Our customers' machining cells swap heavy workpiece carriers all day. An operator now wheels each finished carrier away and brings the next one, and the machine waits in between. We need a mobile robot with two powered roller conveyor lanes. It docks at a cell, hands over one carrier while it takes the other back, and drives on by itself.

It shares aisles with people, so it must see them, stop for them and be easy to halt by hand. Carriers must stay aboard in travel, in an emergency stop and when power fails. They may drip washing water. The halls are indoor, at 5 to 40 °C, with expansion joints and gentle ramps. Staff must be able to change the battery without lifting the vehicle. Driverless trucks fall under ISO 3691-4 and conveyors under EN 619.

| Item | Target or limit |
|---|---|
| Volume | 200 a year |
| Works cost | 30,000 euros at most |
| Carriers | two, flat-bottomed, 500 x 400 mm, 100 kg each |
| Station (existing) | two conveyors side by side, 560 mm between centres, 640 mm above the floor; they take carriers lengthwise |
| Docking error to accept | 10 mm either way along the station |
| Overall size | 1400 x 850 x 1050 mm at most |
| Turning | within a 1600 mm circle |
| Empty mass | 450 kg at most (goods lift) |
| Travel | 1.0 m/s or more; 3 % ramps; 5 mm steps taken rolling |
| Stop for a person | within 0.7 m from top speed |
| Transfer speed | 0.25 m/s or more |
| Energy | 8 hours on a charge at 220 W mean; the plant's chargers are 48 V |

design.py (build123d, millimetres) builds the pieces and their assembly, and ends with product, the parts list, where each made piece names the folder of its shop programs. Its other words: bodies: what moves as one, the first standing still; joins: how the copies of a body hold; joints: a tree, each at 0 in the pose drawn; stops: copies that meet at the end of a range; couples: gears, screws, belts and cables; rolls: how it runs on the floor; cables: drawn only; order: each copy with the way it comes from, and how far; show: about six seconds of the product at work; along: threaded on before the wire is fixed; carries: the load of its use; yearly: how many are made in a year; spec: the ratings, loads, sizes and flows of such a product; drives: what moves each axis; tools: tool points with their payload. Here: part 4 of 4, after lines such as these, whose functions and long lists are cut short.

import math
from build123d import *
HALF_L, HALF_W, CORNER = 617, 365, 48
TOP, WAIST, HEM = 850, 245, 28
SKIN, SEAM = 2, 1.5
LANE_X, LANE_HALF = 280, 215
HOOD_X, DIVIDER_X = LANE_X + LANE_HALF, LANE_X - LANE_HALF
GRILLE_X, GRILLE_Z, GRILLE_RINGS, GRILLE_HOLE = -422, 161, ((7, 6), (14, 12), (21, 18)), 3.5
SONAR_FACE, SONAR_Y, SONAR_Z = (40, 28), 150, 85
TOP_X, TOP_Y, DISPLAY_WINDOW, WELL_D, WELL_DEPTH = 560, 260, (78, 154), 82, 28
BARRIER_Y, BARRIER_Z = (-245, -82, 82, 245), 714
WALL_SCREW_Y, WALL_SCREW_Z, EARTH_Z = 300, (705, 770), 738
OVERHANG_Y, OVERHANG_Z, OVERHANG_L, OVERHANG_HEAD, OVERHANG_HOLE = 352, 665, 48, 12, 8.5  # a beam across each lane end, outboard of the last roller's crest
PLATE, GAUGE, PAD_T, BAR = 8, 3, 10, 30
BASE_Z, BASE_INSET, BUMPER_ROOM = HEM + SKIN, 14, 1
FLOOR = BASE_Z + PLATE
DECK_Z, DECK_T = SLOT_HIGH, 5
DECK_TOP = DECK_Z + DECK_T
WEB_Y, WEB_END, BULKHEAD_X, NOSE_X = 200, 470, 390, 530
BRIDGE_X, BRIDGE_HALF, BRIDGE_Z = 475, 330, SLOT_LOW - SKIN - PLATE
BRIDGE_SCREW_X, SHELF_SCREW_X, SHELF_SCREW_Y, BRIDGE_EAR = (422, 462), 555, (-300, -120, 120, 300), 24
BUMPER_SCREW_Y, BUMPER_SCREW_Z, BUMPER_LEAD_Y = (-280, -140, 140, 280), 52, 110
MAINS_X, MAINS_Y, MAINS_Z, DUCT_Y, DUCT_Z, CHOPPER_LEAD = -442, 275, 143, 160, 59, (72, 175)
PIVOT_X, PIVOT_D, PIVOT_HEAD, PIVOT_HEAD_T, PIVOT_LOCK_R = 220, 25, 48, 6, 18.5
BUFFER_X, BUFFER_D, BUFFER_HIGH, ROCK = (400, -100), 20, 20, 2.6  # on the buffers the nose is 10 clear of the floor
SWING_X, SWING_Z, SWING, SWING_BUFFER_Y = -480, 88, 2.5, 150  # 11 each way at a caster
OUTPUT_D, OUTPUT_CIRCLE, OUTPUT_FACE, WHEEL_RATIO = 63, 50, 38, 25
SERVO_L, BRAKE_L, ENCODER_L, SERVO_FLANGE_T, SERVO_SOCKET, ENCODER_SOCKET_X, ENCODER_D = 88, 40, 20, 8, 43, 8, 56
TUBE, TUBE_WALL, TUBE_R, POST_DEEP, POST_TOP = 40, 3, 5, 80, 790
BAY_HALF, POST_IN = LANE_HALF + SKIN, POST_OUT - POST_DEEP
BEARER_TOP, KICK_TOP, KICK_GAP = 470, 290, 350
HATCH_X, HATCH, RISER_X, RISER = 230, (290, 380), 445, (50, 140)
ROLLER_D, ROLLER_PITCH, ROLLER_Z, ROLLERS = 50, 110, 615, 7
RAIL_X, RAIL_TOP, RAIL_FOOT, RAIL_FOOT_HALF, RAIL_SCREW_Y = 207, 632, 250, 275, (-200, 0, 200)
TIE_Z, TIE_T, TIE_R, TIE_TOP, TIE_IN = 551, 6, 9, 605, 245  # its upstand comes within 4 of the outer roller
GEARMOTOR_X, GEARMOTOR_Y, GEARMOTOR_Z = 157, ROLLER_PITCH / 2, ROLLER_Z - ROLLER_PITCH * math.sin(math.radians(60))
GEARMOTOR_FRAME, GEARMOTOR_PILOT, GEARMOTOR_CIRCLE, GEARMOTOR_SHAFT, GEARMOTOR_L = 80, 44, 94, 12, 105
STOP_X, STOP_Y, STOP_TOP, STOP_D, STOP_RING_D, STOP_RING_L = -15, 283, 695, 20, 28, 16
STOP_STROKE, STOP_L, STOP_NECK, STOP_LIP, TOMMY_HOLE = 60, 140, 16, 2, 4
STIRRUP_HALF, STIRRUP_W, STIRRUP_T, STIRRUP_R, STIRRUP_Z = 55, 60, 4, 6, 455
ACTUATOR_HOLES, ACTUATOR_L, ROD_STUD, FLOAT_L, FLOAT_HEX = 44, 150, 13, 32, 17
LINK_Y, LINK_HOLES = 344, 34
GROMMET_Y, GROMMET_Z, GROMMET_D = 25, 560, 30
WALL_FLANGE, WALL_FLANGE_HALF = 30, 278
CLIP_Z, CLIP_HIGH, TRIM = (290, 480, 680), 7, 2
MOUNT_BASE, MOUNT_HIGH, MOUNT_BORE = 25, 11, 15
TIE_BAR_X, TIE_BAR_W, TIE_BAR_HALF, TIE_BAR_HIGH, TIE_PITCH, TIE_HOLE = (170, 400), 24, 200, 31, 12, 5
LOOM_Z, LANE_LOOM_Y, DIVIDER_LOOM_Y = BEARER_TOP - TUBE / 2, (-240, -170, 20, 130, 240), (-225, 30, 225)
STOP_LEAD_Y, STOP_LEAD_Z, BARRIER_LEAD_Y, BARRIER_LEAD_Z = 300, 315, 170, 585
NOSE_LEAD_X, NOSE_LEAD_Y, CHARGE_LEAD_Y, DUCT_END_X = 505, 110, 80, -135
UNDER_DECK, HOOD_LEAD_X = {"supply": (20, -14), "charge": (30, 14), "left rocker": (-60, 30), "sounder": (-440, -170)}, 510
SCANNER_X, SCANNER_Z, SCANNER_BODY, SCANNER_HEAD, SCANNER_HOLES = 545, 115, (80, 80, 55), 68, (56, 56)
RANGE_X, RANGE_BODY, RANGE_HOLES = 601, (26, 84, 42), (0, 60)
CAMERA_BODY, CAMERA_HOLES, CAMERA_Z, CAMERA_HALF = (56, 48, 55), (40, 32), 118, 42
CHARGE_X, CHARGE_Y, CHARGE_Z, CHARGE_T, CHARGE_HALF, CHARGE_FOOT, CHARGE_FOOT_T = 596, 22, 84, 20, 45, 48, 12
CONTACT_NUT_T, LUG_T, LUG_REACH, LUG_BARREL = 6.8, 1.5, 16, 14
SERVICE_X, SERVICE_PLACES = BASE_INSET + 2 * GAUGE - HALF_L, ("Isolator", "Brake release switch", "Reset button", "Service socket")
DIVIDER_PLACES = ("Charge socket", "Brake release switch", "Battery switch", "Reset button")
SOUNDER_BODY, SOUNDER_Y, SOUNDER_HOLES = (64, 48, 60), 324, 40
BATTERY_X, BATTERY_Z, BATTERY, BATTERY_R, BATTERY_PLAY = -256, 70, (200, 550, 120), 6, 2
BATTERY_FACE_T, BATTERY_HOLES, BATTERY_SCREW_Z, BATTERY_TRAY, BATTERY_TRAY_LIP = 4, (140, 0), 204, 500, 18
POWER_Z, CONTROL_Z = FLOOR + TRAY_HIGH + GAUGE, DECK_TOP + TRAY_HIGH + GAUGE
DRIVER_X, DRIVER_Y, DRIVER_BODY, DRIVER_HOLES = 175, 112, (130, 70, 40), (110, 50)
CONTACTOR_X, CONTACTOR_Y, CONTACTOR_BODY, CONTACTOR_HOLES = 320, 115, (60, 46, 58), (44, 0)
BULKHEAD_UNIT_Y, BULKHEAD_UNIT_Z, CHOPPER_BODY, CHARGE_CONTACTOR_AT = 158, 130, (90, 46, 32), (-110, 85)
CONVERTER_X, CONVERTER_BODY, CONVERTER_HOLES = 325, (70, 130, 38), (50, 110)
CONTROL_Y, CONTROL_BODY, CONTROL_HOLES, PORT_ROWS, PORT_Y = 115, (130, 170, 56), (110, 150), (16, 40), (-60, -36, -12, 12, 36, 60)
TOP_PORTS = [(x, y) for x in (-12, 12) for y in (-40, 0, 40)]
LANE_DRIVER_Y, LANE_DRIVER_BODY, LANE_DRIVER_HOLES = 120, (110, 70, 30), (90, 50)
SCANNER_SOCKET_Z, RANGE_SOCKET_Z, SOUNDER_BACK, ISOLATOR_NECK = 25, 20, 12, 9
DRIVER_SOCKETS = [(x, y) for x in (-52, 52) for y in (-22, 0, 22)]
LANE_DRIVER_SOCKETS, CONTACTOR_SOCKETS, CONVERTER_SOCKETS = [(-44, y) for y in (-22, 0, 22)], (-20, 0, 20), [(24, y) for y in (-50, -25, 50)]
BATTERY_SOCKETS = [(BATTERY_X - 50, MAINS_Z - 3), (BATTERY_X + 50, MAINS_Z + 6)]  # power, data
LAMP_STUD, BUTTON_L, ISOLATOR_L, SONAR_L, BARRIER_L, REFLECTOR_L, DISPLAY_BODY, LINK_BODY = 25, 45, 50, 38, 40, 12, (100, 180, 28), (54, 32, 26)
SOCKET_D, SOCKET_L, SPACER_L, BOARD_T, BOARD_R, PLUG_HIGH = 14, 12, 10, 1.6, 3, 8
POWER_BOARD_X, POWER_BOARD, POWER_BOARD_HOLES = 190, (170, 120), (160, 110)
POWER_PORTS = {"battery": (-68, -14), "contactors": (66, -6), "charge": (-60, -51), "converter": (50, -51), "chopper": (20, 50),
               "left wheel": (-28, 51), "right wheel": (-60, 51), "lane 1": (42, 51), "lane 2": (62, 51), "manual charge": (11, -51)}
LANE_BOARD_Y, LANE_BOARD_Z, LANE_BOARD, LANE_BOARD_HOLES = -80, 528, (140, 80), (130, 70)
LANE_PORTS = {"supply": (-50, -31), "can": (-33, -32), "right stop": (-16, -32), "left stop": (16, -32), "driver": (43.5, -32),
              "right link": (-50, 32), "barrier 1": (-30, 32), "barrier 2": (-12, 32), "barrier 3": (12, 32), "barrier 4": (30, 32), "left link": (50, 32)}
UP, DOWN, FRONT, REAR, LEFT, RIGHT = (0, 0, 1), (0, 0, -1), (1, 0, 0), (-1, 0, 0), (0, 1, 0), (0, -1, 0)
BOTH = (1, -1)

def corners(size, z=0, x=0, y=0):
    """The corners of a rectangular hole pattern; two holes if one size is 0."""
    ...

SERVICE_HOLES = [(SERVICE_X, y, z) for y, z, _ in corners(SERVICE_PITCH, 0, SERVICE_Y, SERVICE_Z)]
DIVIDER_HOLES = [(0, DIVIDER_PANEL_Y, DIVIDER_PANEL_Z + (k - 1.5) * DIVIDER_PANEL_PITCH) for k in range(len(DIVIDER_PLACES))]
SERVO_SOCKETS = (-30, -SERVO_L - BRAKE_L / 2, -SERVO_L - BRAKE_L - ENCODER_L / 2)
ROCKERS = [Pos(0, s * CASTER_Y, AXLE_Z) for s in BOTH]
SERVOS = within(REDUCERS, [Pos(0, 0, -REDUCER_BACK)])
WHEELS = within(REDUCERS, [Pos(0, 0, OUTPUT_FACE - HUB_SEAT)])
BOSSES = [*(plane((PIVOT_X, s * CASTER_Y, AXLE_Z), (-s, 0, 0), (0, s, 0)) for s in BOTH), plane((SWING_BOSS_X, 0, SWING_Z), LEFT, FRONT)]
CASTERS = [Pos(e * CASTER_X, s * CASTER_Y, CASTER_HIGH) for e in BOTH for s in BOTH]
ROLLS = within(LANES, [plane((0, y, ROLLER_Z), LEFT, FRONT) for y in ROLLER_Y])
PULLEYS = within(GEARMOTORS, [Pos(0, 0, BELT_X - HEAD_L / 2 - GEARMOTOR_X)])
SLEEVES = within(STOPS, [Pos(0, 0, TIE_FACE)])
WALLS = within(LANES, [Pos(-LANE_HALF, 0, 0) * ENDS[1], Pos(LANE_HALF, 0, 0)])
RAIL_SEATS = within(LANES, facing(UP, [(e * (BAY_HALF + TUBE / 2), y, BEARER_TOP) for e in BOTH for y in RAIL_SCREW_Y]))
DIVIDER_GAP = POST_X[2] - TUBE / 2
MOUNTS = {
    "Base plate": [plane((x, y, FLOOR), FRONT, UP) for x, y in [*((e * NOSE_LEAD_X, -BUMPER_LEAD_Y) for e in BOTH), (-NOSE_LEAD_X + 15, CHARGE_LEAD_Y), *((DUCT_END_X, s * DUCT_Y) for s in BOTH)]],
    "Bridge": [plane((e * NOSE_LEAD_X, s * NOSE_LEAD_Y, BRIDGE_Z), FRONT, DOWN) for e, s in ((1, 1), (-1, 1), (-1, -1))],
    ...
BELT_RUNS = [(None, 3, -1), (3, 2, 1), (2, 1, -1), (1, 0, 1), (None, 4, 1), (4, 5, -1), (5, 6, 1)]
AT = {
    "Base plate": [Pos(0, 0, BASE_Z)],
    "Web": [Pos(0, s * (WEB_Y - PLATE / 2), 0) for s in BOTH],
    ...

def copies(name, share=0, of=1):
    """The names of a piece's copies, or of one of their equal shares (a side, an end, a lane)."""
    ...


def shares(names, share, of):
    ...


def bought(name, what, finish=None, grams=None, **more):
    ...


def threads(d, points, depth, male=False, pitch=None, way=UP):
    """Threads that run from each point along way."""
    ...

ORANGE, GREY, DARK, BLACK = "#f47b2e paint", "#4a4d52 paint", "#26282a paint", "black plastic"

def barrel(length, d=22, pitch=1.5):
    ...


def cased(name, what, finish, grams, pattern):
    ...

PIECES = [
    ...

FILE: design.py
    cased("Brake chopper", "brake chopper with resistor, for a 48 V rail: on at 56 V, 2.7 ohm, 1000 J a stop", "aluminium", 250, CONTACTOR_HOLES),
    cased("Converter", "DC converter 48 V to 24 V 240 W, with two fused outputs", "aluminium", 600, CONVERTER_HOLES),
    cased("Navigation computer", "fanless navigation computer 24 V 25 W with inertial sensor, CAN and Ethernet", "aluminium", 1500, CONTROL_HOLES),
    cased("Safety controller", "two-channel safety controller 24 V 5 W, with speed monitor and 6 A relay outputs", "#e6c020 plastic", 700, CONTROL_HOLES),
    bought("Sounder", "cased speaker 8 ohm 5 W", BLACK, 150, threads=threads(4, corners((SOUNDER_HOLES, 0)), 10)),
    bought("Ultrasonic sensor", "ultrasonic sensor 24 V 1 W, M22", BLACK, 50, threads=barrel(SONAR_L)),
    bought("Isolator", "key isolator switch 48 V 100 A, M22", BLACK, 160, threads=threads(22, [(0, 0, -GAUGE)], GAUGE + ISOLATOR_NECK, True, 1.5)),
    bought("Brake release switch", "key switch 24 V 4 A, three changeover contacts, M22", BLACK, 60, threads=barrel(BUTTON_L)),
    bought("Reset button", "push button 24 V, one NO contact, M22", "#2b62c4 plastic", 35, threads=barrel(BUTTON_L)),
    bought("Service socket", "two-pole panel socket 24 V with cap, M22", BLACK, 35, threads=barrel(BUTTON_L)),
    bought("Charge socket", "touch-proof two-pole charging socket 60 V 16 A with cap, M22", BLACK, 40, threads=barrel(BUTTON_L)),
    bought("Battery switch", "key switch 60 V 1 A, one contact, M22", BLACK, 60, threads=barrel(BUTTON_L)),
    bought("Emergency stop button", "emergency stop button 40 mm, two NC contacts 24 V, M22", "#e02a2a plastic", 60, threads=barrel(BUTTON_L)),
    bought("Signal lamp", "three-colour signal lamp 24 V 2 W with Wi-Fi aerial, M22", "white plastic", 140, threads=barrel(LAMP_STUD)),
    bought("Display", "7-inch touch display 24 V 5 W", BLACK, 450),
    bought("Light barrier", "retro-reflective light barrier sensor 24 V, M12", BLACK, 25, threads=barrel(BARRIER_L, 12, 1)),
    bought("Reflector", "round reflector 20 mm, M12", BLACK, 6, threads=barrel(REFLECTOR_L, 12, 1)),
    bought("Overhang barrier", "retro-reflective light barrier sensor 24 V with test input, M8", BLACK, 15, threads=barrel(OVERHANG_L, 8, 1)),
    bought("Overhang reflector", "self-adhesive reflector 14 mm", BLACK, 0.2),
]

# Bodies and joints

SIDES, CASTER_NAMES = ("left", "right"), ("front left", "front right", "rear left", "rear right")
STOP_NAMES = [f"lane {lane} {side} stop" for lane in (1, 2) for side in SIDES]
ROLLER_NAMES = [f"lane {lane} roller {k + 1}" for lane in (1, 2) for k in range(ROLLERS)]
ON_ROCKER = ["Rocker arm", "Rocker boss", "Reducer housing", "Wheel bearing outer ring", "Reducer lip seal", "Reducer screw",
             "Wheel motor stator", "Wheel brake", "Wheel encoder", "Motor screw"]
ON_BOSS, ON_PAD = ["Boss screw", "Pivot bush"], ["Rocker pad", "Caster plate", "Caster screw"]
BODIES, JOINTS, COUPLES, DRIVES, END_STOPS = {"frame": ["Base plate-1"]}, [], [], [], []


def joint(name, on, members, place, axis, kind="hinge", **more):
    BODIES[name] = members
    JOINTS.append({"name": name, "type": kind, "on": on, "moves": name, "at": list(place.position), "axis": list(axis), **more})


for k, side in enumerate(SIDES):
    n, rocker, wheel, rotor = k + 1, f"{side} rocker", f"{side} wheel", f"{side} rotor"
    joint(rocker, "frame", shares(ON_ROCKER, k, 2) + shares(ON_BOSS, k, 3) + shares(ON_PAD, k, 4), ROCKERS[k] * Pos(PIVOT_X, 0, 0), LEFT, range=[-ROCK, ROCK], holds_by="load")  # it follows the floor
    joint(wheel, rocker, shares(["Wheel hub", "Tyre", "Wheel screw", "Reducer output", "Wheel bearing inner ring"], k, 2), WHEELS[k], LEFT)
    joint(rotor, rocker, shares(["Wheel motor rotor", "Reducer input", "Collar screw"], k, 2), SERVOS[k], LEFT)
    COUPLES.append({"follows": rotor, "drive": wheel, "ratio": WHEEL_RATIO, "between": [f"Reducer input-{n}", f"Reducer output-{n}"], "unit": True})
    DRIVES.append({"joint": wheel, "by": [f"Wheel motor stator-{n}", f"Wheel motor rotor-{n}"], "rated": 30, "peak": 80, "speed": 720, "brake": True})
    END_STOPS += [{"joint": rocker, "at": way * ROCK, "between": [f"Rocker arm-{n}", buffer]} for way, buffer in zip(BOTH, copies("Buffer", k, 3))]
joint("swing axle", "frame", ["Swing beam-1", "Swing boss-1", *shares(ON_BOSS, 2, 3), *shares(ON_PAD, 1, 2)], BOSSES[2], FRONT, range=[-SWING, SWING], holds_by="load")  # it follows the floor
END_STOPS += [{"joint": "swing axle", "at": -s * SWING, "between": ["Swing beam-1", buffer]} for s, buffer in zip(BOTH, copies("Buffer", 2, 3))]
for k, corner in enumerate(CASTER_NAMES):
    joint(f"{corner} swivel", f"{SIDES[k]} rocker" if k < 2 else "swing axle", [f"Caster fork-{k + 1}"], CASTERS[k], UP, holds_by="load")
    joint(f"{corner} caster", f"{corner} swivel", [f"Caster wheels-{k + 1}"], AT["Caster wheels"][k], LEFT)
for k, roller in enumerate(ROLLER_NAMES):
    joint(roller, "frame", shares(["Roller tube", "Roller cap", "Roller head", "Roller bearing outer ring"], k, len(ROLLS)), ROLLS[k], FRONT)
for k in range(2):
    lane, rollers, heads = f"lane {k + 1}", ROLLER_NAMES[k * ROLLERS:], copies("Roller head", k, 2)
    joint(lane, "frame", shares(["Lane gearmotor shaft", "Pulley", "Pulley key", "Pulley set screw"], k, 2), PULLEYS[k], FRONT)
    DRIVES.append({"joint": lane, "by": shares(["Lane gearmotor", "Lane gearmotor shaft"], k, 2), "rated": 4, "peak": 8, "speed": 720})
    for belt, (driver, follower, _) in zip(copies("Belt", k, 2), BELT_RUNS):
        drive, pulley = (lane, f"Pulley-{k + 1}") if driver is None else (rollers[driver], heads[driver])
        COUPLES.append({"follows": rollers[follower], "drive": drive, "between": [heads[follower], pulley], "belt": belt})
for k, stop in enumerate(STOP_NAMES):
    unit = shares(["Stop actuator", "Stop actuator rod"], k, 4)
    joint(stop, "frame", shares(["Stop actuator rod", "Floating joint", "Stop pin", "Stop ring"], k, 4), SLEEVES[k], UP, "slide", range=[-STOP_STROKE, 0])
    DRIVES.append({"joint": stop, "by": unit, "rated": 100, "peak": 150, "speed": 60})
    END_STOPS += [{"joint": stop, "at": end, "between": unit[::-1]} for end in (-STOP_STROKE, 0)]  # its end switches act just before

# Joins: frames are MIG welded, skins TIG welded and ground flush.

def paired(names, others, how):
    """Joins each of names to its share of others."""
    each = len(others) // len(names)
    return [[other, names[k // each], how] for k, other in enumerate(others)]


def nearest(name, place):
    """The copy of a piece that stands nearest a place."""
    middle = {"Bridge": (BRIDGE_X, 0, 0), "Idle rail": (-RAIL_X, 0, 0)}.get(name, (0, 0, 0))
    return min(zip(copies(name), AT[name]), key=lambda copy: ((copy[1] * Pos(middle)).position - place.position).length)[0]


def mounts(*hosts):
    """The tie mounts on these pieces."""
    return [copy for copy, host in zip(copies("Tie mount"), (host for host, places in MOUNTS.items() for _ in places)) if host in hosts]


POSTS = [copies("Post", s, 2) for s in range(2)]
JOINS = [
    *paired(["Base plate-1"], shares(["Web", "Bulkhead", "Outrigger", "Pivot lug", "Swing lug", "Swing rib", "Pillar", "Cover lug", "Stand block", "Bumper carrier", "Service panel"], 0, 1), "weld"),
    *paired(["Battery tray-1"], copies("Web"), "weld"),
    *(join for plate in ("Swing lug-1", "Bulkhead-2") for join in paired([plate], copies("Swing rib"), "weld")),
    *([bulkhead, web, "weld"] for bulkhead in copies("Bulkhead") for web in copies("Web")),
    *paired(copies("Web"), copies("Outrigger"), "weld"),
    *paired(copies("Rocker arm"), copies("Rocker pad", 0, 2), "weld"),
    *paired(["Swing beam-1"], copies("Rocker pad", 1, 2), "weld"),
    *paired(copies("Bridge"), ["Front baffle-1", "Rear baffle-1"], "weld"),  # stitched from behind, not welded all along
    *paired(["Front cover-1", "Rear cover-1"], ["Front shelf-1", "Rear shelf-1"], "weld"),
    *paired(["Front cover-1", "Rear cover-1"], copies("Cover tab"), "weld"),
    *([pad, nearest("Post", place), "weld"] for pad, place in zip(copies("Lifting pad"), AT["Lifting pad"])),
    *paired(["Deck-1"], copies("Post") + copies("Kick rail"), "weld"),
    *paired(["Divider panel-1"], POSTS[0][1:3], "weld"),
    *(join for s in range(2) for join in paired(POSTS[s], copies("Cross tube"), "weld")),
    *(join for s in range(2) for name in ("Side tie", "Kick rail") for join in paired(copies(name)[s::2], POSTS[s], "weld")),
    *(join for rail in ("Drive rail", "Idle rail") for tie in ("Left tie", "Right tie") for join in paired(copies(rail), copies(tie), "weld")),
    *paired(copies("Drive rail"), copies("Motor bracket"), "weld"),
    *(join for s, tie in enumerate(("Left tie", "Right tie")) for join in paired(copies(tie), copies("Stirrup")[s::2], "weld")),
    *paired(copies("Belt guard"), copies("Guard comb"), "weld"),  # tacked between the rollers, not welded all along
    *(join for name in ("Gap plate", "Stop plate") for end in ("Guard comb", "Tongue bar") for join in paired(copies(end), copies(name), "weld")),
    *paired(copies("Hood"), copies("Hood top"), "weld"),
    *paired(copies("Hood top"), copies("Clinch stud"), "press"),
    *paired(copies("Hood"), copies("Cable clip"), "glue"),
    *paired(copies("Hood wall"), copies("Overhang reflector"), "glue"),
    *([mount, nearest(host, place), "glue"] for host, places in MOUNTS.items() for mount, place in zip(mounts(host), places)),
    *([nut, nearest("Cross tube" if place in RAIL_SEATS else "Post", place), "crimp"] for nut, place in zip(copies("Rivet nut"), AT["Rivet nut"])),
    *([nut, nearest("Post", place), "crimp"] for nut, place in zip(copies("Skin rivet nut"), AT["Skin rivet nut"])),
    *paired(copies("Bulkhead"), copies("Dowel"), "press"),
    *paired([*copies("Rocker boss"), "Swing boss-1"], copies("Pivot bush"), "press"),
    *paired(copies("Stop sleeve"), copies("Stop bush"), "press"),
    *paired(copies("Stop sleeve"), copies("Stop wiper"), "press"),
    *paired(copies("Roller tube"), copies("Roller cap"), "press"),
    *paired(copies("Roller tube"), copies("Roller head"), "press"),
    *paired(copies("Roller cap"), copies("Roller bearing outer ring")[::2], "press"),
    *paired(copies("Roller head"), copies("Roller bearing outer ring")[1::2], "press"),
    *paired(copies("Wheel motor rotor"), copies("Reducer input"), "clamp"),
]

# Order of assembly

def put(names, way=None, travel=300):
    return [{"put": names, **({"from": list(way), "travel": travel} if way else {})}]


def along_axis(names, travel=40, way=1):
    """Screws, nuts and plugs go in along their own z, all that point one way in one step."""
    ways = {}
    for copy in names:
        name, _, number = copy.rpartition("-")
        axis = Plane(AT[name][int(number) - 1]).z_dir * way
        ways.setdefault(tuple(round(v, 3) + 0.0 for v in axis), []).append(copy)
    return [step for axis, some in ways.items() for step in put(some, axis, travel)]


def group(name, steps, way=None, travel=700, path=None):
    """Built aside, then brought in."""
    return [{"group": name, "steps": steps}, {"put": [f"@{name}"], "path": path} if path else put([f"@{name}"], way, travel)[0]]


def caster(k):
    """Its screws go up beside the wheels, then in over them."""
    screws = [{"put": copies("Caster screw", k, 4)[n::2], "path": [[0, 0, -17], [0, s * 15, 0], [0, 0, -150]]} for n, s in enumerate(BOTH)]
    return put(shares(["Caster plate", "Caster fork", "Caster wheels"], k, 4), DOWN, 200) + screws


def pivoted(k, name, steps, boss):
    """A rocker or the swing axle gets its boss and bushes aside, is lowered between its lugs, and is pinned."""
    mine = lambda piece: copies(piece, k, 3)
    steps = [*steps, *along_axis([boss], 100), *along_axis(mine("Boss screw"), 90), *along_axis(mine("Pivot bush")), *(step for n in ([0], [1], [2, 3])[k] for step in caster(n))]
    return [*group(name, steps, UP, 300), *along_axis(mine("Pivot pin"), 200), *along_axis(mine("Pivot screw"), 80)]


def running_gear(k):
    out, inward, mine = (0, BOTH[k], 0), (0, -BOTH[k], 0), lambda *names: shares(names, k, 2)
    gearmotor = [*put(mine("Reducer housing", "Reducer output", "Reducer input", "Wheel bearing outer ring", "Wheel bearing inner ring", "Reducer lip seal")),
                 *put(mine("Wheel motor stator", "Wheel motor rotor", "Wheel brake", "Wheel encoder"), inward, 60), *along_axis(mine("Motor screw"), 150), *along_axis(mine("Collar screw"), 60)]
    return [*pivoted(k, f"{SIDES[k]} rocker", [*put(mine("Rocker arm")), *put(copies("Rocker pad", k, 4), DOWN, 100)], f"Rocker boss-{k + 1}"),
            *group(f"{SIDES[k]} gearmotor", gearmotor, out, 360), *along_axis(mine("Reducer screw"), 120),
            *put(mine("Wheel hub", "Tyre"), out, 120), *along_axis(mine("Wheel screw"), 80)]


def board(k, name, way):
    return [*along_axis(copies("Board spacer", k, 3)), *put([name], way, 60), *along_axis(copies("Board screw", k, 3))]


def bridge(k):
    end = ("Front", "Rear")[k]
    return [*group(f"{end} bridge".lower(), [*put(copies("Bridge", k, 2)), *put([f"{end} baffle-1"], UP, 60), *along_axis((mounts("Bridge")[:1], mounts("Bridge")[1:])[k], 20)], UP, 100), *along_axis(copies("Bridge screw", k, 2))]


def chassis_end(k):
    """Sensors and cover go on lengthwise under the deck, as they come off in service."""
    end, out, mine = ("Front", "Rear")[k], (BOTH[k], 0, 0), lambda *names: shares(names, k, 2)
    sensors = [*put(mine("Sensor stand")), *put(mine("Laser scanner", "Range sensor"), UP, 100), *along_axis(mine("Sensor screw"))]
    cover = [*put([f"{end} cover-1"]), *put([f"{end} shelf-1", *mine("Cover tab")], (-BOTH[k], 0, 0), 100), *along_axis(mine("Ultrasonic sensor"), 60), *along_axis(mine("Cover ring nut"), 60)]
    return [*group(f"{end} sensors".lower(), sensors, out, 250), *along_axis(copies("Foot screw", k, 4), 200),
            *group(f"{end} cover".lower(), cover, out, 400), *along_axis(mine("Shelf screw"), 80), *along_axis(mine("Tab screw"))]


def roller(k):
    mine, rings = lambda name: copies(name, k, len(ROLLS)), lambda end: [f"Roller bearing {ring} ring-{2 * k + end}" for ring in ("outer", "inner")]
    steps = [*put(mine("Roller axle")),
             *group(f"cap {k + 1}", [*put(mine("Roller cap")), *put(rings(1), FRONT, 30)], REAR, 60), *put(mine("Roller tube"), FRONT, 450),
             *group(f"head {k + 1}", [*put(mine("Roller head")), *put(rings(2), REAR, 30)], FRONT, 80),
             *along_axis(mine("Axle screw"))]  # only started here, and tightened once the roller and the belt guard are in
    return group(f"roller {k + 1}", steps, UP, 150)


def load_stop(k):
    mine = lambda *names: shares(names, k, 4)
    lower, upper = mine("Stop bush")
    return [*group(f"sleeve {k + 1}", [*put(mine("Stop sleeve")), *put([lower], DOWN, 40), *put([upper], UP, 40), *put(mine("Stop wiper"), UP, 40)], UP, 120), *along_axis(mine("Sleeve screw")),
            *put(mine("Stop actuator", "Stop actuator rod"), DOWN, 150), *along_axis(mine("Actuator screw")),
            *put(mine("Floating joint"), UP, 160), *put(mine("Stop pin"), UP, 160), *put(mine("Stop ring"), UP, 20)]


def lane(k):
    mine = lambda *names: shares(names, k, 2)
    drive = [*put(mine("Lane gearmotor", "Lane gearmotor shaft")), *along_axis(mine("Pulley key"), 20), *put(mine("Pulley"), FRONT, 60), *along_axis(mine("Pulley set screw"))]
    steps = [*put(mine("Drive rail")), *put(mine("Motor bracket"), REAR, 100), *put(mine("Left tie", "Right tie"), UP, 100), *put(mine("Idle rail"), REAR, 100), *put(mine("Stirrup"), DOWN, 100),
             *group(f"lane drive {k + 1}", drive, path=[[-70, 0, 0], [0, 0, 200]]), *along_axis(mine("Gearmotor screw"), 120),
             *load_stop(2 * k), *load_stop(2 * k + 1), *put(mine("Optical link"), DOWN, 250), *along_axis(mine("Link screw")),
             *board(k + 1, f"Lane board-{k + 1}", FRONT), *put(mine("Lane driver"), FRONT, 60), *along_axis(mine("Lane driver screw")), *put(mine("Grommet"), REAR, 30),
             *along_axis(mounts("Idle rail")[2 * k:2 * k + 2], 20),
             *put(mine("Drip pan"), UP, 150), *along_axis(mine("Pan screw")),
             *(step for n in range(ROLLERS) for step in roller(k * ROLLERS + n)),
             *({"put": [belt], "in_place": "threaded"} for belt in mine("Belt")),  # each is endless, and goes over a head as its roller drops in
             *group(f"guard {k + 1}", [*put(mine("Belt guard")), *put(mine("Guard comb"), REAR, 30), *put(mine("Gap plate", "Stop plate"), REAR, 30), *put(mine("Tongue bar"), REAR, 30)], UP, 120)]
    return [*group(f"lane {k + 1}", steps, UP, 520), *along_axis(mine("Rail screw"))]


def wall(k):
    mine, inward = lambda *names: shares(names, k, 4), BOTH[k % 2]
    panel = ("Hood wall-1", "Divider wall-1", "Divider wall-2", "Hood wall-2")[k]
    steps = [*put([panel]), *along_axis(mine("Guide strip")), *along_axis(mine("Guide screw")), *along_axis(copies(("Light barrier", "Reflector")[k % 2], k // 2, 2), 60),
             *along_axis(mine("Barrier nut"), 60), *along_axis(mine("Earth screw")), *along_axis(mine("Earth lock washer")), *along_axis(mine("Earth nut"))]
    last = [*along_axis(copies("Overhang reflector", k // 2, 2), 20)] if panel.startswith("Hood") else [*along_axis(copies("Overhang barrier", k // 2, 2), 60), *along_axis(copies("Overhang nut", k // 2, 2), 12)]
    return [*group(f"wall {k + 1}", steps, path=[[inward * 60, 0, 0], [0, 0, 250]]), *along_axis(mine("Wall screw")), *last]


def hood(k):
    mine = lambda *names: shares(names, k, 2)
    steps = [*put(mine("Hood")), *put(mine("Hood top"), UP, 50), *put(mine("Clinch stud"), UP, 30), *put(mine("Display", "Stop well", "Hood skirt"), DOWN, 650), *along_axis(mine("Stud nut")),
             *along_axis(mine("Emergency stop button", "Signal lamp"), 100), *along_axis(mine("Button ring nut", "Lamp ring nut"), 60), *along_axis(mine("Cable clip"), 150)]
    return group(f"hood {k + 1}", steps, path=[[0, 0, 25], [BOTH[k] * 200, 0, 0]])  # its skirt passes over the lifting pads


ORDER = [
    *put(["Base plate-1"]), *put(copies("Web"), UP), *put(copies("Bulkhead"), UP), *put(copies("Outrigger") + copies("Pivot lug") + ["Swing lug-1"], UP), *put(copies("Swing rib"), UP),
    *put(copies("Pillar"), UP), *put(copies("Cover lug") + copies("Stand block") + copies("Bumper carrier"), UP), *put(["Service panel-1"], UP), *put(["Battery tray-1"], RIGHT, 700),
    *put(shares(["Bumper rail", "Bumper strip"], 0, 2), FRONT, 200), *put(shares(["Bumper rail", "Bumper strip"], 1, 2), REAR, 200), *along_axis(copies("Bumper screw"), 20),
    *put(copies("Left sill") + copies("Right sill"), DOWN, 100), *along_axis(copies("Sill screw")), *put(["Earthing strap-1"], DOWN, 40), *along_axis(["Strap screw-1"]),  # with the bare chassis on trestles
    *along_axis(copies("Mains grommet"), 30), *along_axis(mounts("Base plate"), 20), *put(copies("Buffer"), UP), *put(copies("Dowel"), UP, 30), *running_gear(0), *running_gear(1),
    *pivoted(2, "swing axle", [*put(["Swing beam-1"]), *put(copies("Rocker pad", 1, 2), DOWN, 100)], "Swing boss-1"),
    *put(["Sounder-1"], REAR, 150), *along_axis(copies("Sounder screw")), *put(["Brake chopper-1", "Charge contactor-1"], UP, 150), *along_axis(copies("Bulkhead unit screw") + copies("Charge contactor screw"), 20),
    *put(["Isolator-1"], FRONT, 60), *along_axis([f"{name}-1" for name in SERVICE_PLACES[1:]], 60), *along_axis(copies("Service ring nut", 0, 2), 60),
    *group("camera", [*put(["Camera bracket-1"]), *put(["Floor camera-1"], DOWN, 100), *along_axis(copies("Camera screw"))], UP, 250),
    *group("power tray", [*put(["Power tray-1"]), *put(shares(["Wheel driver", "Contactor", "Converter"], 0, 1), UP, 100), *along_axis(copies("Power unit screw")), *board(0, "Power board-1", UP)], UP, 250),
    *along_axis(copies("Foot screw", 1, 2)),
    *group("charge block", [*put(["Charge block-1"]), *(step for part in ("Charge contact", "Contact washer", "Contact nut", "Cable lug", "Lug nut") for step in along_axis(copies(part), 60))], UP, 250),
    *(step for part in ("sleeve", "washer", "screw") for step in along_axis(copies(f"Charge block {part}"))), *bridge(0), *bridge(1),
    *group("upper frame", [*put(["Deck-1"]), *put(copies("Post"), UP, 100), *put(copies("Cross tube"), UP, 400), *put(copies("Kick rail"), UP, 600), *put(copies("Side tie"), UP, 400),
                           *put(copies("Lifting pad"), UP, 30), *put(["Divider panel-1"], LEFT, 30), *along_axis(copies("Rivet nut") + copies("Skin rivet nut"), 30),
                           *along_axis([copies(name)[-1] for name in DIVIDER_PLACES], 60), *along_axis(copies("Service ring nut", 1, 2), 60),
                           *put(copies("Edge trim") + copies("Hatch trim"), UP, 30), *along_axis(mounts("Deck", "Post", "Cross tube"), 4)], UP, 100),
    *put(copies("Deck washer"), UP, 30), *along_axis(copies("Deck screw")), *chassis_end(0), *chassis_end(1),
    *group("control tray", [*put(["Control tray-1"]), *put(["Navigation computer-1", "Safety controller-1"], UP, 100), *along_axis(copies("Control unit screw")), *along_axis(mounts("Control tray"), 80)],
           path=[[0, 0, 20], [LANE_X, 0, 0], [0, 0, 600]]),
    *along_axis(copies("Control tray screw")), *put(copies("Tie bar"), UP, 100), *along_axis(copies("Tie bar screw")),
    *lane(0), *lane(1), *(step for k in range(4) for step in wall(k)), *hood(0), *hood(1), *put(["Divider cover-1"], UP, 700),
    *put(copies("Side panel")[::2], LEFT, 60), *put(copies("Side panel")[1::2], RIGHT, 60), *along_axis(copies("Skin screw") + copies("Panel screw")),
    *put(["Battery-1"], RIGHT, 750), *along_axis(copies("Battery screw")),
    *put(["Side cover-1"], LEFT, 60), *put(["Side cover-2"], RIGHT, 60), *along_axis(copies("Side cover screw")),
]

# Cables. Each is tied down about every 300, on a tie bar or in a tie mount; the ties on the bars are left out
#
# Battery rail, 48 V, 29 A rated, 65 A peak, 80 A fuse in the pack: battery - key isolator - power board (2 x 10 mm2). The battery switch
#   on the left side opens the pack's own main relay, and so makes the vehicle dead when the rear panel can't be reached.
# Charging, 30 A: contacts - charge contactor - two 25 A fuses in parallel on the power board (2 x 6 mm2), so behind the isolator. The safety
#   controller closes that contactor only while the vehicle stands docked; at all other times both contacts are dead.
# Charging by hand, 10 A: charge socket - 15 A fuse on the power board (2 x 2.5 mm2). It needs no contactor, so it wakes a pack that has cut off.
# Drive rail, 48 V, 24 A rated, 60 A peak: power board - contactor 1 - contactor 2 - power board (10 mm2). Contactor 1 closes first, and
#   a fused PTC across contactor 2 precharges the rail. It feeds each wheel driver (10 A, 30 A peak, 30 A fuse, 2 x 4 mm2), each lane
#   driver (2 A, 5 A fuse, 2 x 1 mm2) and the brake chopper (21 A for the 260 J of a stop on the level, 20 A fuse, 2 x 2.5 mm2).
# Control rail, 24 V, 10 A: power board (10 A fuse) - converter - computer and safety controller, each by a fused output.
# Wheel motor and encoder: two leads from their wheel driver. Each encoder's second channel: to the safety controller, which watches
#   speed and direction, and switches the scanners' fields by them. Each wheel driver's 24 V logic, quick stop and two-channel
#   safe torque off: one lead from the safety controller.
# Wheel brakes (24 V, 0.5 A): from the safety controller, whose terminals loop them through both release switches. Either key puts them on
#   the control rail, or with a flat battery on the service socket, and holds the drives off; the vehicle can then be pushed.
# Lane gearmotor and its Hall sensors: one lead from the lane driver. Lane driver's set-point, brake, enable and count, light barriers,
#   optical links, and stop actuators (1 A, 2 A peak) with their potentiometers and top switches: from the lane board.
# Each lane board's lead from the safety controller has 24 V that stays on for logic and sensors, 24 V that is switched for the
#   actuators (through a soft start, 1.7 A) and the driver's enable, and a loop through both top switches.
# Overhang barriers: to the safety controller, which tests them before each start. The vehicle travels only with both loops closed, all four
#   beams clear, and the station's word by the optical link that its own end beam is clear too.
# Scanners, bumpers, stop buttons, both reset buttons, and the contactors' coils and mirror contacts: to the safety controller.
#   A scanner asks for a quick stop, on a watched ramp of 1.0 m/s2 (0.50 m from the capped 1.0 m/s); torque is then taken off, and the brakes close at rest.
#   A stop button, a bumper or a ramp that is not kept also opens both contactors, and only a reset button closes them again.
#   Any stop drops the lanes' switched 24 V. No capacitor holds the enable up, so the rollers are braked at once; the load stops stay where they are.
# Range and ultrasonic sensors, floor camera, displays, lamps and sounder: from the computer. CAN: computer - drivers, battery, lane boards.
# A bonding lead takes each lane wall's static charge to the frame, and the earthing strap takes it to the floor; ring lugs are left out

POWER, SIGNAL, SAFETY, BONDING = "#d9661a rubber", "black rubber", "#e6c020 rubber", "#5a9e2f rubber"
BAR_TOP, DECK_LOOM_Z, FLOOR_LOOM_Z, NOSE_LOOM_Z = DECK_TOP + TIE_BAR_HIGH + GAUGE, DECK_Z - MOUNT_HIGH, FLOOR + MOUNT_HIGH, BRIDGE_Z - MOUNT_HIGH
SPREAD = 4.3  # of the leads in a bundle, from its middle
PAST_BATTERY = DUCT_END_X + 50


def lead(d, finish, turns, ends_on="frame"):
    """A cable through these corners, each rounded to three and a half diameters; its last bend moves with ends_on."""
    points = [Vector(point) for point in turns]
    ways = [(b - a).normalized() for a, b in zip(points, points[1:])]
    through = [(points[0], ways[0])]
    for point, before, after in zip(points[1:], ways, ways[1:]):
        reach = 3.5 * d * math.tan(math.radians(before.get_angle(after) / 2))
        if reach > 0.01:
            through += [(point - before * max(reach, d), before), (point + after * max(reach, d), after)]
    through.append((points[-1], ways[-1]))
    bodies = ["frame"] * (len(through) - 3) + [ends_on] * 3
    return {"d": d, "finish": finish, "through": [[body, list(point), list(way)] for body, (point, way) in zip(bodies, through)]}


def arch(a, b, z):
    """From one upright socket over to another."""
    return [a, (a[0], a[1], z), (b[0], b[1], z), b]


def port(unit, end, row, k):
    """A socket on the computer (unit 1) or the safety controller (-1), on its front or rear face."""
    return end * (CONTROL_BODY[0] / 2 + SOCKET_L), unit * (CONTROL_Y + PORT_Y[k]), CONTROL_Z + PORT_ROWS[row]


def top_port(e, k):
    """Down into a socket on top of the safety controller."""
    x, y = TOP_PORTS[k + 3 * (e > 0)]
    return [(x, y - CONTROL_Y, CONTROL_Z + CONTROL_BODY[2] + SOCKET_L + high) for high in (40, 0)]


def over_bar(x, place, d):
    """Across the tie bar at x, toward the vehicle's middle; places are counted from the bar's middle."""
    return [(x + math.copysign(TIE_BAR_W, x) * e, place * TIE_PITCH, BAR_TOP + d / 2) for e in BOTH]


def over_bars(place, d, unit, end, row, k):
    """From this place on the outer tie bar, across the inner one, into a controller's socket."""
    socket = port(unit, end, row, k)
    return [*over_bar(end * TIE_BAR_X[1], place, d), *over_bar(end * TIE_BAR_X[0], unit * (5 + 2 * k - row), d), (socket[0] + end * 25, *socket[1:]), socket]


def up_riser(place, d, unit, end, row, k, outward=0):
    return [(end * (RISER_X + outward), place * TIE_PITCH, BAR_TOP + d / 2), *over_bars(place, d, unit, end, row, k)[1:]]


def under_bridge(side, place, d, unit, end, row, k):
    """Through a tie mount under the bridge, over the swing axle, and up the riser; neighbours lie diagonally in the mount."""
    aside = SPREAD * 0.7 * BOTH[place % 2]
    y, z = side * (NOSE_LEAD_Y + aside), NOSE_LOOM_Z - aside
    return [(end * (NOSE_LEAD_X + 24), y, z), (end * RISER_X, y, z), (end * RISER_X, place * TIE_PITCH, z + 28 - 2 * aside), *up_riser(place, d, unit, end, row, k)]


def to_hatch(z, socket):
    """Up through a hatch into a controller's socket."""
    x = socket[0] + math.copysign(30, socket[0])
    return [(x, socket[1], z), (x, *socket[1:]), socket]


def up_hatch(start, z, socket):
    return [start, (*start[:2], z), *to_hatch(z, socket)]


def over_hatch(start, z, d, unit, k):
    """From the far end of the front hatch, across the inner tie bar, into a controller's lower row."""
    return [start, (*start[:2], z), *over_bars(0, d, unit, 1, 0, k)[2:]]


def under_battery(y, aside=0):
    """Through the rear bulkhead, under the battery's tray, and through the tie mount beyond it."""
    return [(x, y, z) for x, z in ((-BULKHEAD_X - 35, DUCT_Z), (BATTERY_X - 60, DUCT_Z), (BATTERY_X, FLOOR_LOOM_Z), (PAST_BATTERY + aside, FLOOR_LOOM_Z))]


def down_divider(start, y, e, to_y, out=0, up=0):
    """From the divider's side, down at y to the bundle on its front or rear cross tube."""
    x, z = e * (DIVIDER_GAP - MOUNT_HIGH + out), LOOM_Z + up
    return [start, (start[0], y, start[2]), (x, y, z), (x, to_y, z)]


def power_port(name, aside=0):
    return POWER_BOARD_X + POWER_PORTS[name][0], POWER_PORTS[name][1] + aside, POWER_Z + SPACER_L + BOARD_T + PLUG_HIGH


def driver_port(side, k):
    return DRIVER_X + DRIVER_SOCKETS[k][0], side * (DRIVER_Y + DRIVER_SOCKETS[k][1]), POWER_Z + DRIVER_BODY[2] + SOCKET_L


def contactor_port(side, k, aside=0):
    return CONTACTOR_X + CONTACTOR_SOCKETS[k], side * CONTACTOR_Y + aside, POWER_Z + CONTACTOR_BODY[2] + SOCKET_L

def converter_port(k):
    return CONVERTER_X + CONVERTER_SOCKETS[k][0], CONVERTER_SOCKETS[k][1], POWER_Z + CONVERTER_BODY[2] + SOCKET_L


def charge_port(k, aside=0):
    return CHARGE_CONTACTOR_AT[0] + aside, CHARGE_CONTACTOR_AT[1] + CONTACTOR_SOCKETS[k], FLOOR + CONTACTOR_BODY[2] + SOCKET_L


def service_port(name, aside=0, up=0):
    x, y, z = SERVICE_HOLES[SERVICE_PLACES.index(name)]
    return x + (ISOLATOR_L if name == "Isolator" else BUTTON_L), y + aside, z + up


def divider_port(name):
    x, y, z = DIVIDER_HOLES[DIVIDER_PLACES.index(name)]
    return x, y - BUTTON_L, z


def from_battery(k, aside=0):
    """From a plug on the battery's face, through the outrigger, to where it turns in through the web."""
    x, z = BATTERY_SOCKETS[k]
    return [(x - aside, -WEB_Y - BATTERY_FACE_T - SOCKET_L, z), (x - aside, aside - MAINS_Y, z), (MAINS_X + aside, aside - MAINS_Y, z)]


def battery_signal(place, aside=0):
    """From the battery's data plug to the foot of the riser."""
    x, z = 15 - RISER_X, BATTERY_SOCKETS[1][1]
    return [*from_battery(1, aside), (MAINS_X + aside, -DUCT_Y, z), (x - 4 + aside, -NOSE_LEAD_Y, z), (x, place * TIE_PITCH, z)]


def supply_cables():
    live, switched, inlet, outlet = service_port("Isolator", -11, -3), service_port("Isolator", 11, -3), power_port("battery"), power_port("chopper")
    chopper, (hole_y, hole_z) = (BULKHEAD_X + CHOPPER_BODY[2] + SOCKET_L, BULKHEAD_UNIT_Y, BULKHEAD_UNIT_Z), CHOPPER_LEAD
    return [
        lead(12, POWER, [*from_battery(0), (MAINS_X, *live[1:]), live]),
        lead(12, POWER, [switched, (-RISER_X, *switched[1:]), *under_battery(-DUCT_Y), (-30, inlet[1], DECK_LOOM_Z), (*inlet[:2], DECK_LOOM_Z), inlet]),
        lead(5, SIGNAL, [*battery_signal(1), *up_riser(1, 5, 1, -1, 1, 0, -15)]),
        lead(7, POWER, arch(power_port("contactors", -10), contactor_port(-1, 0), 170)),
        lead(7, POWER, arch(contactor_port(-1, 1), contactor_port(1, 1), 180)),
        lead(7, POWER, arch(contactor_port(1, 0), power_port("contactors", 10), 170)),
        lead(3, POWER, arch(power_port("contactors"), contactor_port(-1, 1, 5.5), 155)),
        lead(7, POWER, [chopper, (462, *chopper[1:]), (462, hole_y, chopper[2]), (420, hole_y, hole_z), (365, hole_y, hole_z), (330, hole_y, 155), (outlet[0] + 60, hole_y, 155), (*outlet[:2], 155), outlet]),
        lead(6, POWER, arch(power_port("converter"), converter_port(0), 140)),
        lead(5, POWER, over_hatch(converter_port(1), 205, 5, -1, 4)),
        lead(5, POWER, over_hatch(converter_port(2), 205, 5, 1, 4)),
        lead(4, SAFETY, over_hatch(contactor_port(1, 2), 225, 4, -1, 2)),
        lead(4, SAFETY, over_hatch(contactor_port(-1, 2), 225, 4, -1, 3)),
        lead(5, SIGNAL, [port(1, 1, 1, 0), (115, *port(1, 1, 1, 0)[1:]), (115, *port(-1, 1, 1, 0)[1:]), port(-1, 1, 1, 0)]),
    ]


def charge_cables():
    """From the contacts two single cores, side by side; from the socket one lead."""
    lug, lug_z, manual = AT["Cable lug"][0].position.X + LUG_BARREL, CHARGE_Z + LUG_REACH, power_port("manual charge")
    beyond, before = over_bar(TIE_BAR_X[0], -1, 7)
    cables = [lead(4, SAFETY, up_hatch(charge_port(0), 190, port(-1, -1, 0, 1))),
              lead(7, POWER, [*down_divider(divider_port("Charge socket"), 272, 1, -TIE_PITCH, up=-3.8), (DIVIDER_GAP - MOUNT_HIGH, -TIE_PITCH, LOOM_Z - 50), (100, *before[1:]),
                              (beyond[0] + 16, *beyond[1:]), (beyond[0] + 16, -TIE_PITCH, 160), (*manual[:2], 115), manual])]
    for s in BOTH:
        aside, (x, y, z) = 3.5 * s, power_port("charge")
        inlet, outlet, turn, run, loom = charge_port(2, aside), charge_port(1, aside), lug + 26 - aside, CHARGE_LEAD_Y + aside, UNDER_DECK["charge"][1] + aside
        cables += [lead(6, POWER, [(lug, s * CHARGE_Y, lug_z), (turn, s * CHARGE_Y, lug_z), (turn, s * CHARGE_Y, FLOOR_LOOM_Z), (turn, run, FLOOR_LOOM_Z), (SWING_X + 15 - aside, run, FLOOR_LOOM_Z),
                                   *under_battery(DUCT_Y + aside, aside), (PAST_BATTERY + aside, DUCT_Y + aside, 140), (*inlet[:2], 140), inlet]),
                   lead(6, POWER, [outlet, (*outlet[:2], 160), (aside - 30, loom, DECK_LOOM_Z), (55 + aside, loom, DECK_LOOM_Z), (95 + aside, y, 150 + aside), (x + aside, y, 150 + aside), (x + aside, y, z)])]
    return cables


def service_cables():
    reset, socket = service_port("Reset button"), service_port("Service socket")
    feed, spare = (service_port("Brake release switch", 4.5 * s, 4.5) for s in BOTH)
    over_rear = [*over_bar(-TIE_BAR_X[0], -1, 3)[::-1], (15 - RISER_X, -TIE_PITCH, BAR_TOP + 1.5)]
    return [lead(4, SAFETY, [reset, (reset[0] + 18, *reset[1:]), *under_bridge(-1, -4, 4, -1, -1, 1, 2)]),
            lead(5, SAFETY, [feed, (feed[0] + 21, *feed[1:]), (feed[0] + 21, -98, 125), *under_bridge(-1, -5, 5, -1, -1, 1, 3)]),
            lead(4, POWER, [socket, (socket[0] + 16, *socket[1:]), (spare[0] + 16, *spare[1:]), spare]),
            lead(4, SAFETY, [*down_divider(divider_port("Reset button"), 255, 1, -CONTROL_Y, 2, 4), *top_port(1, 1)]),
            lead(5, SAFETY, [*down_divider(divider_port("Brake release switch"), 255, -1, -CONTROL_Y, 2, 3.8), *top_port(-1, 1)]),
            lead(3, POWER, [*down_divider(divider_port("Battery switch"), 284, -1, -TIE_PITCH, 2, -3.8), (MOUNT_HIGH - DIVIDER_GAP, -TIE_PITCH, LOOM_Z - 50), *over_rear, *battery_signal(-1, 4.5)[::-1]])]


def drive_cables():
    cables = [lead(5, SIGNAL, up_hatch(driver_port(1, 5), 216, port(1, 1, 0, 3))), lead(5, SIGNAL, arch(driver_port(1, 4), driver_port(-1, 4), 186))]
    for k, (s, side, servo) in enumerate(zip(BOTH, SIDES, SERVOS)):
        motor, brake, encoder, second = (tuple((servo * Pos(s * x, SERVO_SOCKET, SERVO_SOCKETS[n])).position) for x, n in ((0, 0), (0, 1), (-ENCODER_SOCKET_X, 2), (ENCODER_SOCKET_X, 2)))
        on_rocker = [(7, POWER, arch(driver_port(s, 2), motor, 190)), (5, SIGNAL, arch(driver_port(s, 0), encoder, 180))]
        for d, start, aside, socket in ((4, brake, -3, port(-1, -1, 0, 2 + k)), (5, second, 3, port(-1, -1, 0, 4 + k))):
            x, y = UNDER_DECK["left rocker"]
            across = [(x + aside, y + e * 22, DECK_LOOM_Z) for e in BOTH] if s > 0 else []
            on_rocker.append((d, SAFETY, [start, (*start[:2], 175), *across, *to_hatch(DECK_LOOM_Z - k * (12 + 2 * aside), socket)][::-1]))
        cables += [lead(9, POWER, arch(power_port(f"{side} wheel"), driver_port(s, 3), 150)),
                   lead(5, SAFETY, up_hatch(driver_port(s, 1), 220, port(-1, 1, 0, (1, 5)[k]))),
                   *(lead(d, finish, turns, f"{side} rocker") for d, finish, turns in on_rocker)]
    return cables


def sensor_cables():
    speaker, (x, y) = (-BULKHEAD_X - SOUNDER_BODY[0] / 2, SOUNDER_BACK - SOUNDER_Y, GRILLE_Z + SOUNDER_HOLES / 2), UNDER_DECK["sounder"]
    under_deck = [(x, y - 70), (x, y + 40), (-RISER_X - 15, y + 80), (-RISER_X - 15, 2 * TIE_PITCH)]
    cables = [lead(5, SIGNAL, up_hatch((0, 0, CAMERA_Z + SOCKET_L), 190, port(1, 1, 0, 0))),
              lead(4, SIGNAL, [speaker, (speaker[0], speaker[1] + 30, speaker[2]), *((*at, DECK_LOOM_Z) for at in under_deck), *up_riser(2, 4, 1, -1, 0, 0, 15)])]
    for e in BOTH:
        scanner_z, range_z = SCANNER_Z + SCANNER_SOCKET_Z, SCANNER_Z + RANGE_SOCKET_Z
        bumper = [(e * x, -BUMPER_LEAD_Y, BUMPER_SCREW_Z) for x in (HALF_L - BASE_INSET, RISER_X + 20)]
        cables += [
            lead(6, SAFETY, [(e * (SCANNER_X - SCANNER_BODY[0] / 2 - SOCKET_L), 0, scanner_z), (e * RISER_X, 0, scanner_z), *up_riser(-2, 6, -1, e, 0, 0)]),
            lead(4, SAFETY, [*bumper, (e * RISER_X, -60, BUMPER_SCREW_Z + 40), *up_riser(-3, 4, -1, e, 1, 1)]),
            lead(5, SIGNAL, [(e * RANGE_X, RANGE_BODY[1] / 2 + SOCKET_L, range_z), (e * RANGE_X, NOSE_LEAD_Y, range_z), *under_bridge(1, 3, 5, 1, e, 0, 1)]),
            lead(4, SIGNAL, [(e * (HALF_L - SONAR_L), SONAR_Y, SONAR_Z), (e * SHELF_SCREW_X, SONAR_Y, SONAR_Z), *under_bridge(1, 4, 4, 1, e, 0, 2)]),
        ]
        for finish, y, z, place, unit, k in ((SAFETY, e * TOP_Y, TOP - SKIN - WELL_DEPTH - BUTTON_L, -7, -1, 4), (SIGNAL, -e * TOP_Y, TOP - LAMP_STUD, 7, 1, 4),
                                             (SIGNAL, 0, TOP - SKIN - DISPLAY_BODY[2] - SOCKET_L, 6, 1, 3)):
            drop, low = e * (HALF_L - SKIN - CLIP_HIGH), BAR_TOP + 2.5
            across = [(HOOD_LEAD_X, unit * y, DECK_TOP + MOUNT_HIGH + 3 * unit) for y in (-40, 40)] if y * unit < 0 else []  # in front, two leads change sides
            cables.append(lead(5, finish, [(e * TOP_X, y, z), (e * TOP_X, y, z - 20), (drop, y, z - 60), (drop, y, low), *across, (e * (RISER_X + 25), place * TIE_PITCH, low), *over_bars(place, 5, unit, e, 1, k)[1:]]))
        for s, k in zip(BOTH, (2, 0)):
            tail, down = (e * (DIVIDER_X - OVERHANG_L), s * OVERHANG_Y, OVERHANG_Z), top_port(e, k)
            cables.append(lead(3, SAFETY, [tail, *down_divider((e * 6, *tail[1:]), s * 262, e, down[0][1], -5.5), *down]))
    return cables


def lane_cables(k):
    e = -BOTH[k]
    x = e * LANE_X
    near, loom_x = x - RAIL_X + 60, x - BAY_HALF + MOUNT_HIGH
    on_board = {name: (x - RAIL_X + SPACER_L + BOARD_T + PLUG_HIGH, LANE_BOARD_Y + y, LANE_BOARD_Z + z) for name, (y, z) in LANE_PORTS.items()}
    supply, motor, control = [(x - RAIL_X + LANE_DRIVER_BODY[2] + SOCKET_L, LANE_DRIVER_Y + y, LANE_BOARD_Z + z) for y, z in LANE_DRIVER_SOCKETS]

    def along_tube(y, socket, reach, out=0, up=0, from_below=True):
        """Joins the bundle on the cross tube at y, and leaves it under its socket."""
        at, z = loom_x + out, LOOM_Z + up
        return [*[(at, y, z - 50)] * from_below, (at, y, z), (at, socket[1], z), (socket[0] + reach, socket[1], z), (socket[0] + reach, *socket[1:]), socket]

    def from_unit(unit, d):
        """Lane 2 lies over the controllers' sockets; lane 1's leads cross both rear tie bars first."""
        socket = port(unit, e, 1, 5)
        return [socket, (socket[0] + 30, *socket[1:])] if e > 0 else over_bars(unit * 14, d, unit, e, 1, 5)[::-1]

    outlet, (beyond, before) = power_port(f"lane {k + 1}"), over_bar(TIE_BAR_X[0], 1 + 2 * k, 6)
    onward = [before] if e > 0 else [*over_bar(-TIE_BAR_X[0], 1, 6)[:1], *over_bar(-TIE_BAR_X[1], 0, 6)[::-1]]
    cables = [
        lead(6, POWER, [outlet, (*outlet[:2], 150), (outlet[0] + 15, *beyond[1:]), *onward, *along_tube(-15, supply, 28, out=SPREAD)]),
        lead(5, POWER, [*from_unit(-1, 5), *along_tube(-205, on_board["supply"], 24, out=SPREAD)]),
        lead(4, SIGNAL, [*from_unit(1, 4), *along_tube(205, on_board["can"], 24, out=-SPREAD)]),
        lead(7, POWER, [motor, (near + 40, *motor[1:]), (x, GEARMOTOR_Y, GEARMOTOR_Z), (x + GEARMOTOR_X - GEARMOTOR_L - SOCKET_L, GEARMOTOR_Y, GEARMOTOR_Z)]),
        lead(4, SIGNAL, [on_board["driver"], (near + 25, *on_board["driver"][1:]), (near + 25, *control[1:]), control]),
    ]
    for s, side in zip(BOTH, SIDES):
        foot, link_z = STIRRUP_Z - ACTUATOR_L - SOCKET_L, TIE_Z - LINK_BODY[2] / 2
        cables += [lead(5, SIGNAL, [(x + STOP_X, s * STOP_Y, foot), (x + STOP_X, s * STOP_Y, foot - 22), (loom_x, s * STOP_LEAD_Y, foot - 22),
                                    *along_tube(s * STOP_LEAD_Y, on_board[f"{side} stop"], 24, up=-SPREAD)]),
                   lead(4, SIGNAL, [(x - LINK_BODY[0] / 2 - SOCKET_L, s * LINK_Y, link_z), (near, s * LINK_Y, link_z),
                                    *along_tube(s * 270, on_board[f"{side} link"], 31, up=SPREAD, from_below=False)])]
    for n, (y, (gy, gz, _)) in enumerate(zip(BARRIER_Y, corners((8, 8), 0, GROMMET_Y, GROMMET_Z)[::-1])):
        socket, tail, turn, s = on_board[f"barrier {n + 1}"], x - LANE_HALF - BARRIER_L, near + 15 - 6 * n, math.copysign(1, y)
        tied = [(x - RAIL_X - GAUGE - MOUNT_HIGH, s * (BARRIER_LEAD_Y + 30 * way), BARRIER_LEAD_Z) for way in BOTH]
        down = [*tied, (tail + 10, gy, gz)] if abs(y) > BARRIER_LEAD_Y else [(tail - 20, gy, gz + 40), (tail - 20, gy, gz)]
        cables.append(lead(4, SIGNAL, [(tail, y, BARRIER_Z), (tail - 20, y, BARRIER_Z), (tail - 20, y, BARRIER_Z - 50), *down, (turn, gy, gz), (turn, *socket[1:]), socket]))
    return cables


def bonding_lead(wall):
    """From a wall's stud, round its flange, to the rail screw below."""
    clear, screw = WALL_FLANGE + 10, SKIN + TUBE / 2
    turns = [(10, EARTH_Z), (clear, EARTH_Z), (clear, BEARER_TOP + 70), (screw, BEARER_TOP + 40), (screw, BEARER_TOP + 2 * GAUGE)]
    return lead(3, BONDING, [tuple((wall * Pos(x, 0, z)).position) for x, z in turns])


CABLES = [*supply_cables(), *charge_cables(), *service_cables(), *drive_cables(), *sensor_cables(), *lane_cables(0), *lane_cables(1), *map(bonding_lead, WALLS)]


def transfer(side, turned_to):
    """At a station on this side the stops drop, one lane delivers while the other collects, and the stops rise."""
    stops = [name for name in STOP_NAMES if side in name]
    return [{"move": dict.fromkeys(stops, -STOP_STROKE), "seconds": 1}, {"move": {"lane 1": -turned_to, "lane 2": turned_to}, "seconds": 1, "steady": True},
            {"move": dict.fromkeys(stops, 0), "seconds": 1}]


product = {
    "name": "Two-lane roller conveyor transfer mobile robot",
    "yearly": 200,
    "pieces": {name: words for piece in PIECES for name, words in piece.items()},
    "bodies": BODIES,
    "joins": JOINS,
    "joints": JOINTS,
    "stops": END_STOPS,
    "couples": COUPLES,
    "drives": DRIVES,
    "rolls": {"along": list(FRONT), "wheels": [[f"{side} wheel", f"Tyre-{k + 1}"] for k, side in enumerate(SIDES)] + [[f"{corner} caster", f"Caster wheels-{k + 1}"] for k, corner in enumerate(CASTER_NAMES)]},
    "tools": [{"on": copies("Roller tube", k, 2)[ROLLERS // 2], "at": [x, 0, ROLLER_Z], "payload_kg": 100} for k, x in enumerate((-LANE_X, LANE_X))],
    "carries": [{"on": copies("Roller tube", k, 2)[1:-1], "newtons": 1000} for k in range(2)],
    "cables": CABLES,
    "order": ORDER,
    "show": [{"move": {"roll": 500}, "seconds": 1}, *transfer("left", 720), {"move": {"roll": 0}, "seconds": 1}, *transfer("right", 0)],
    "spec": {"size": [1250, 745, 935], "grams": 350000, "volts": 48, "watts": 220, "run_hours": 8},
}
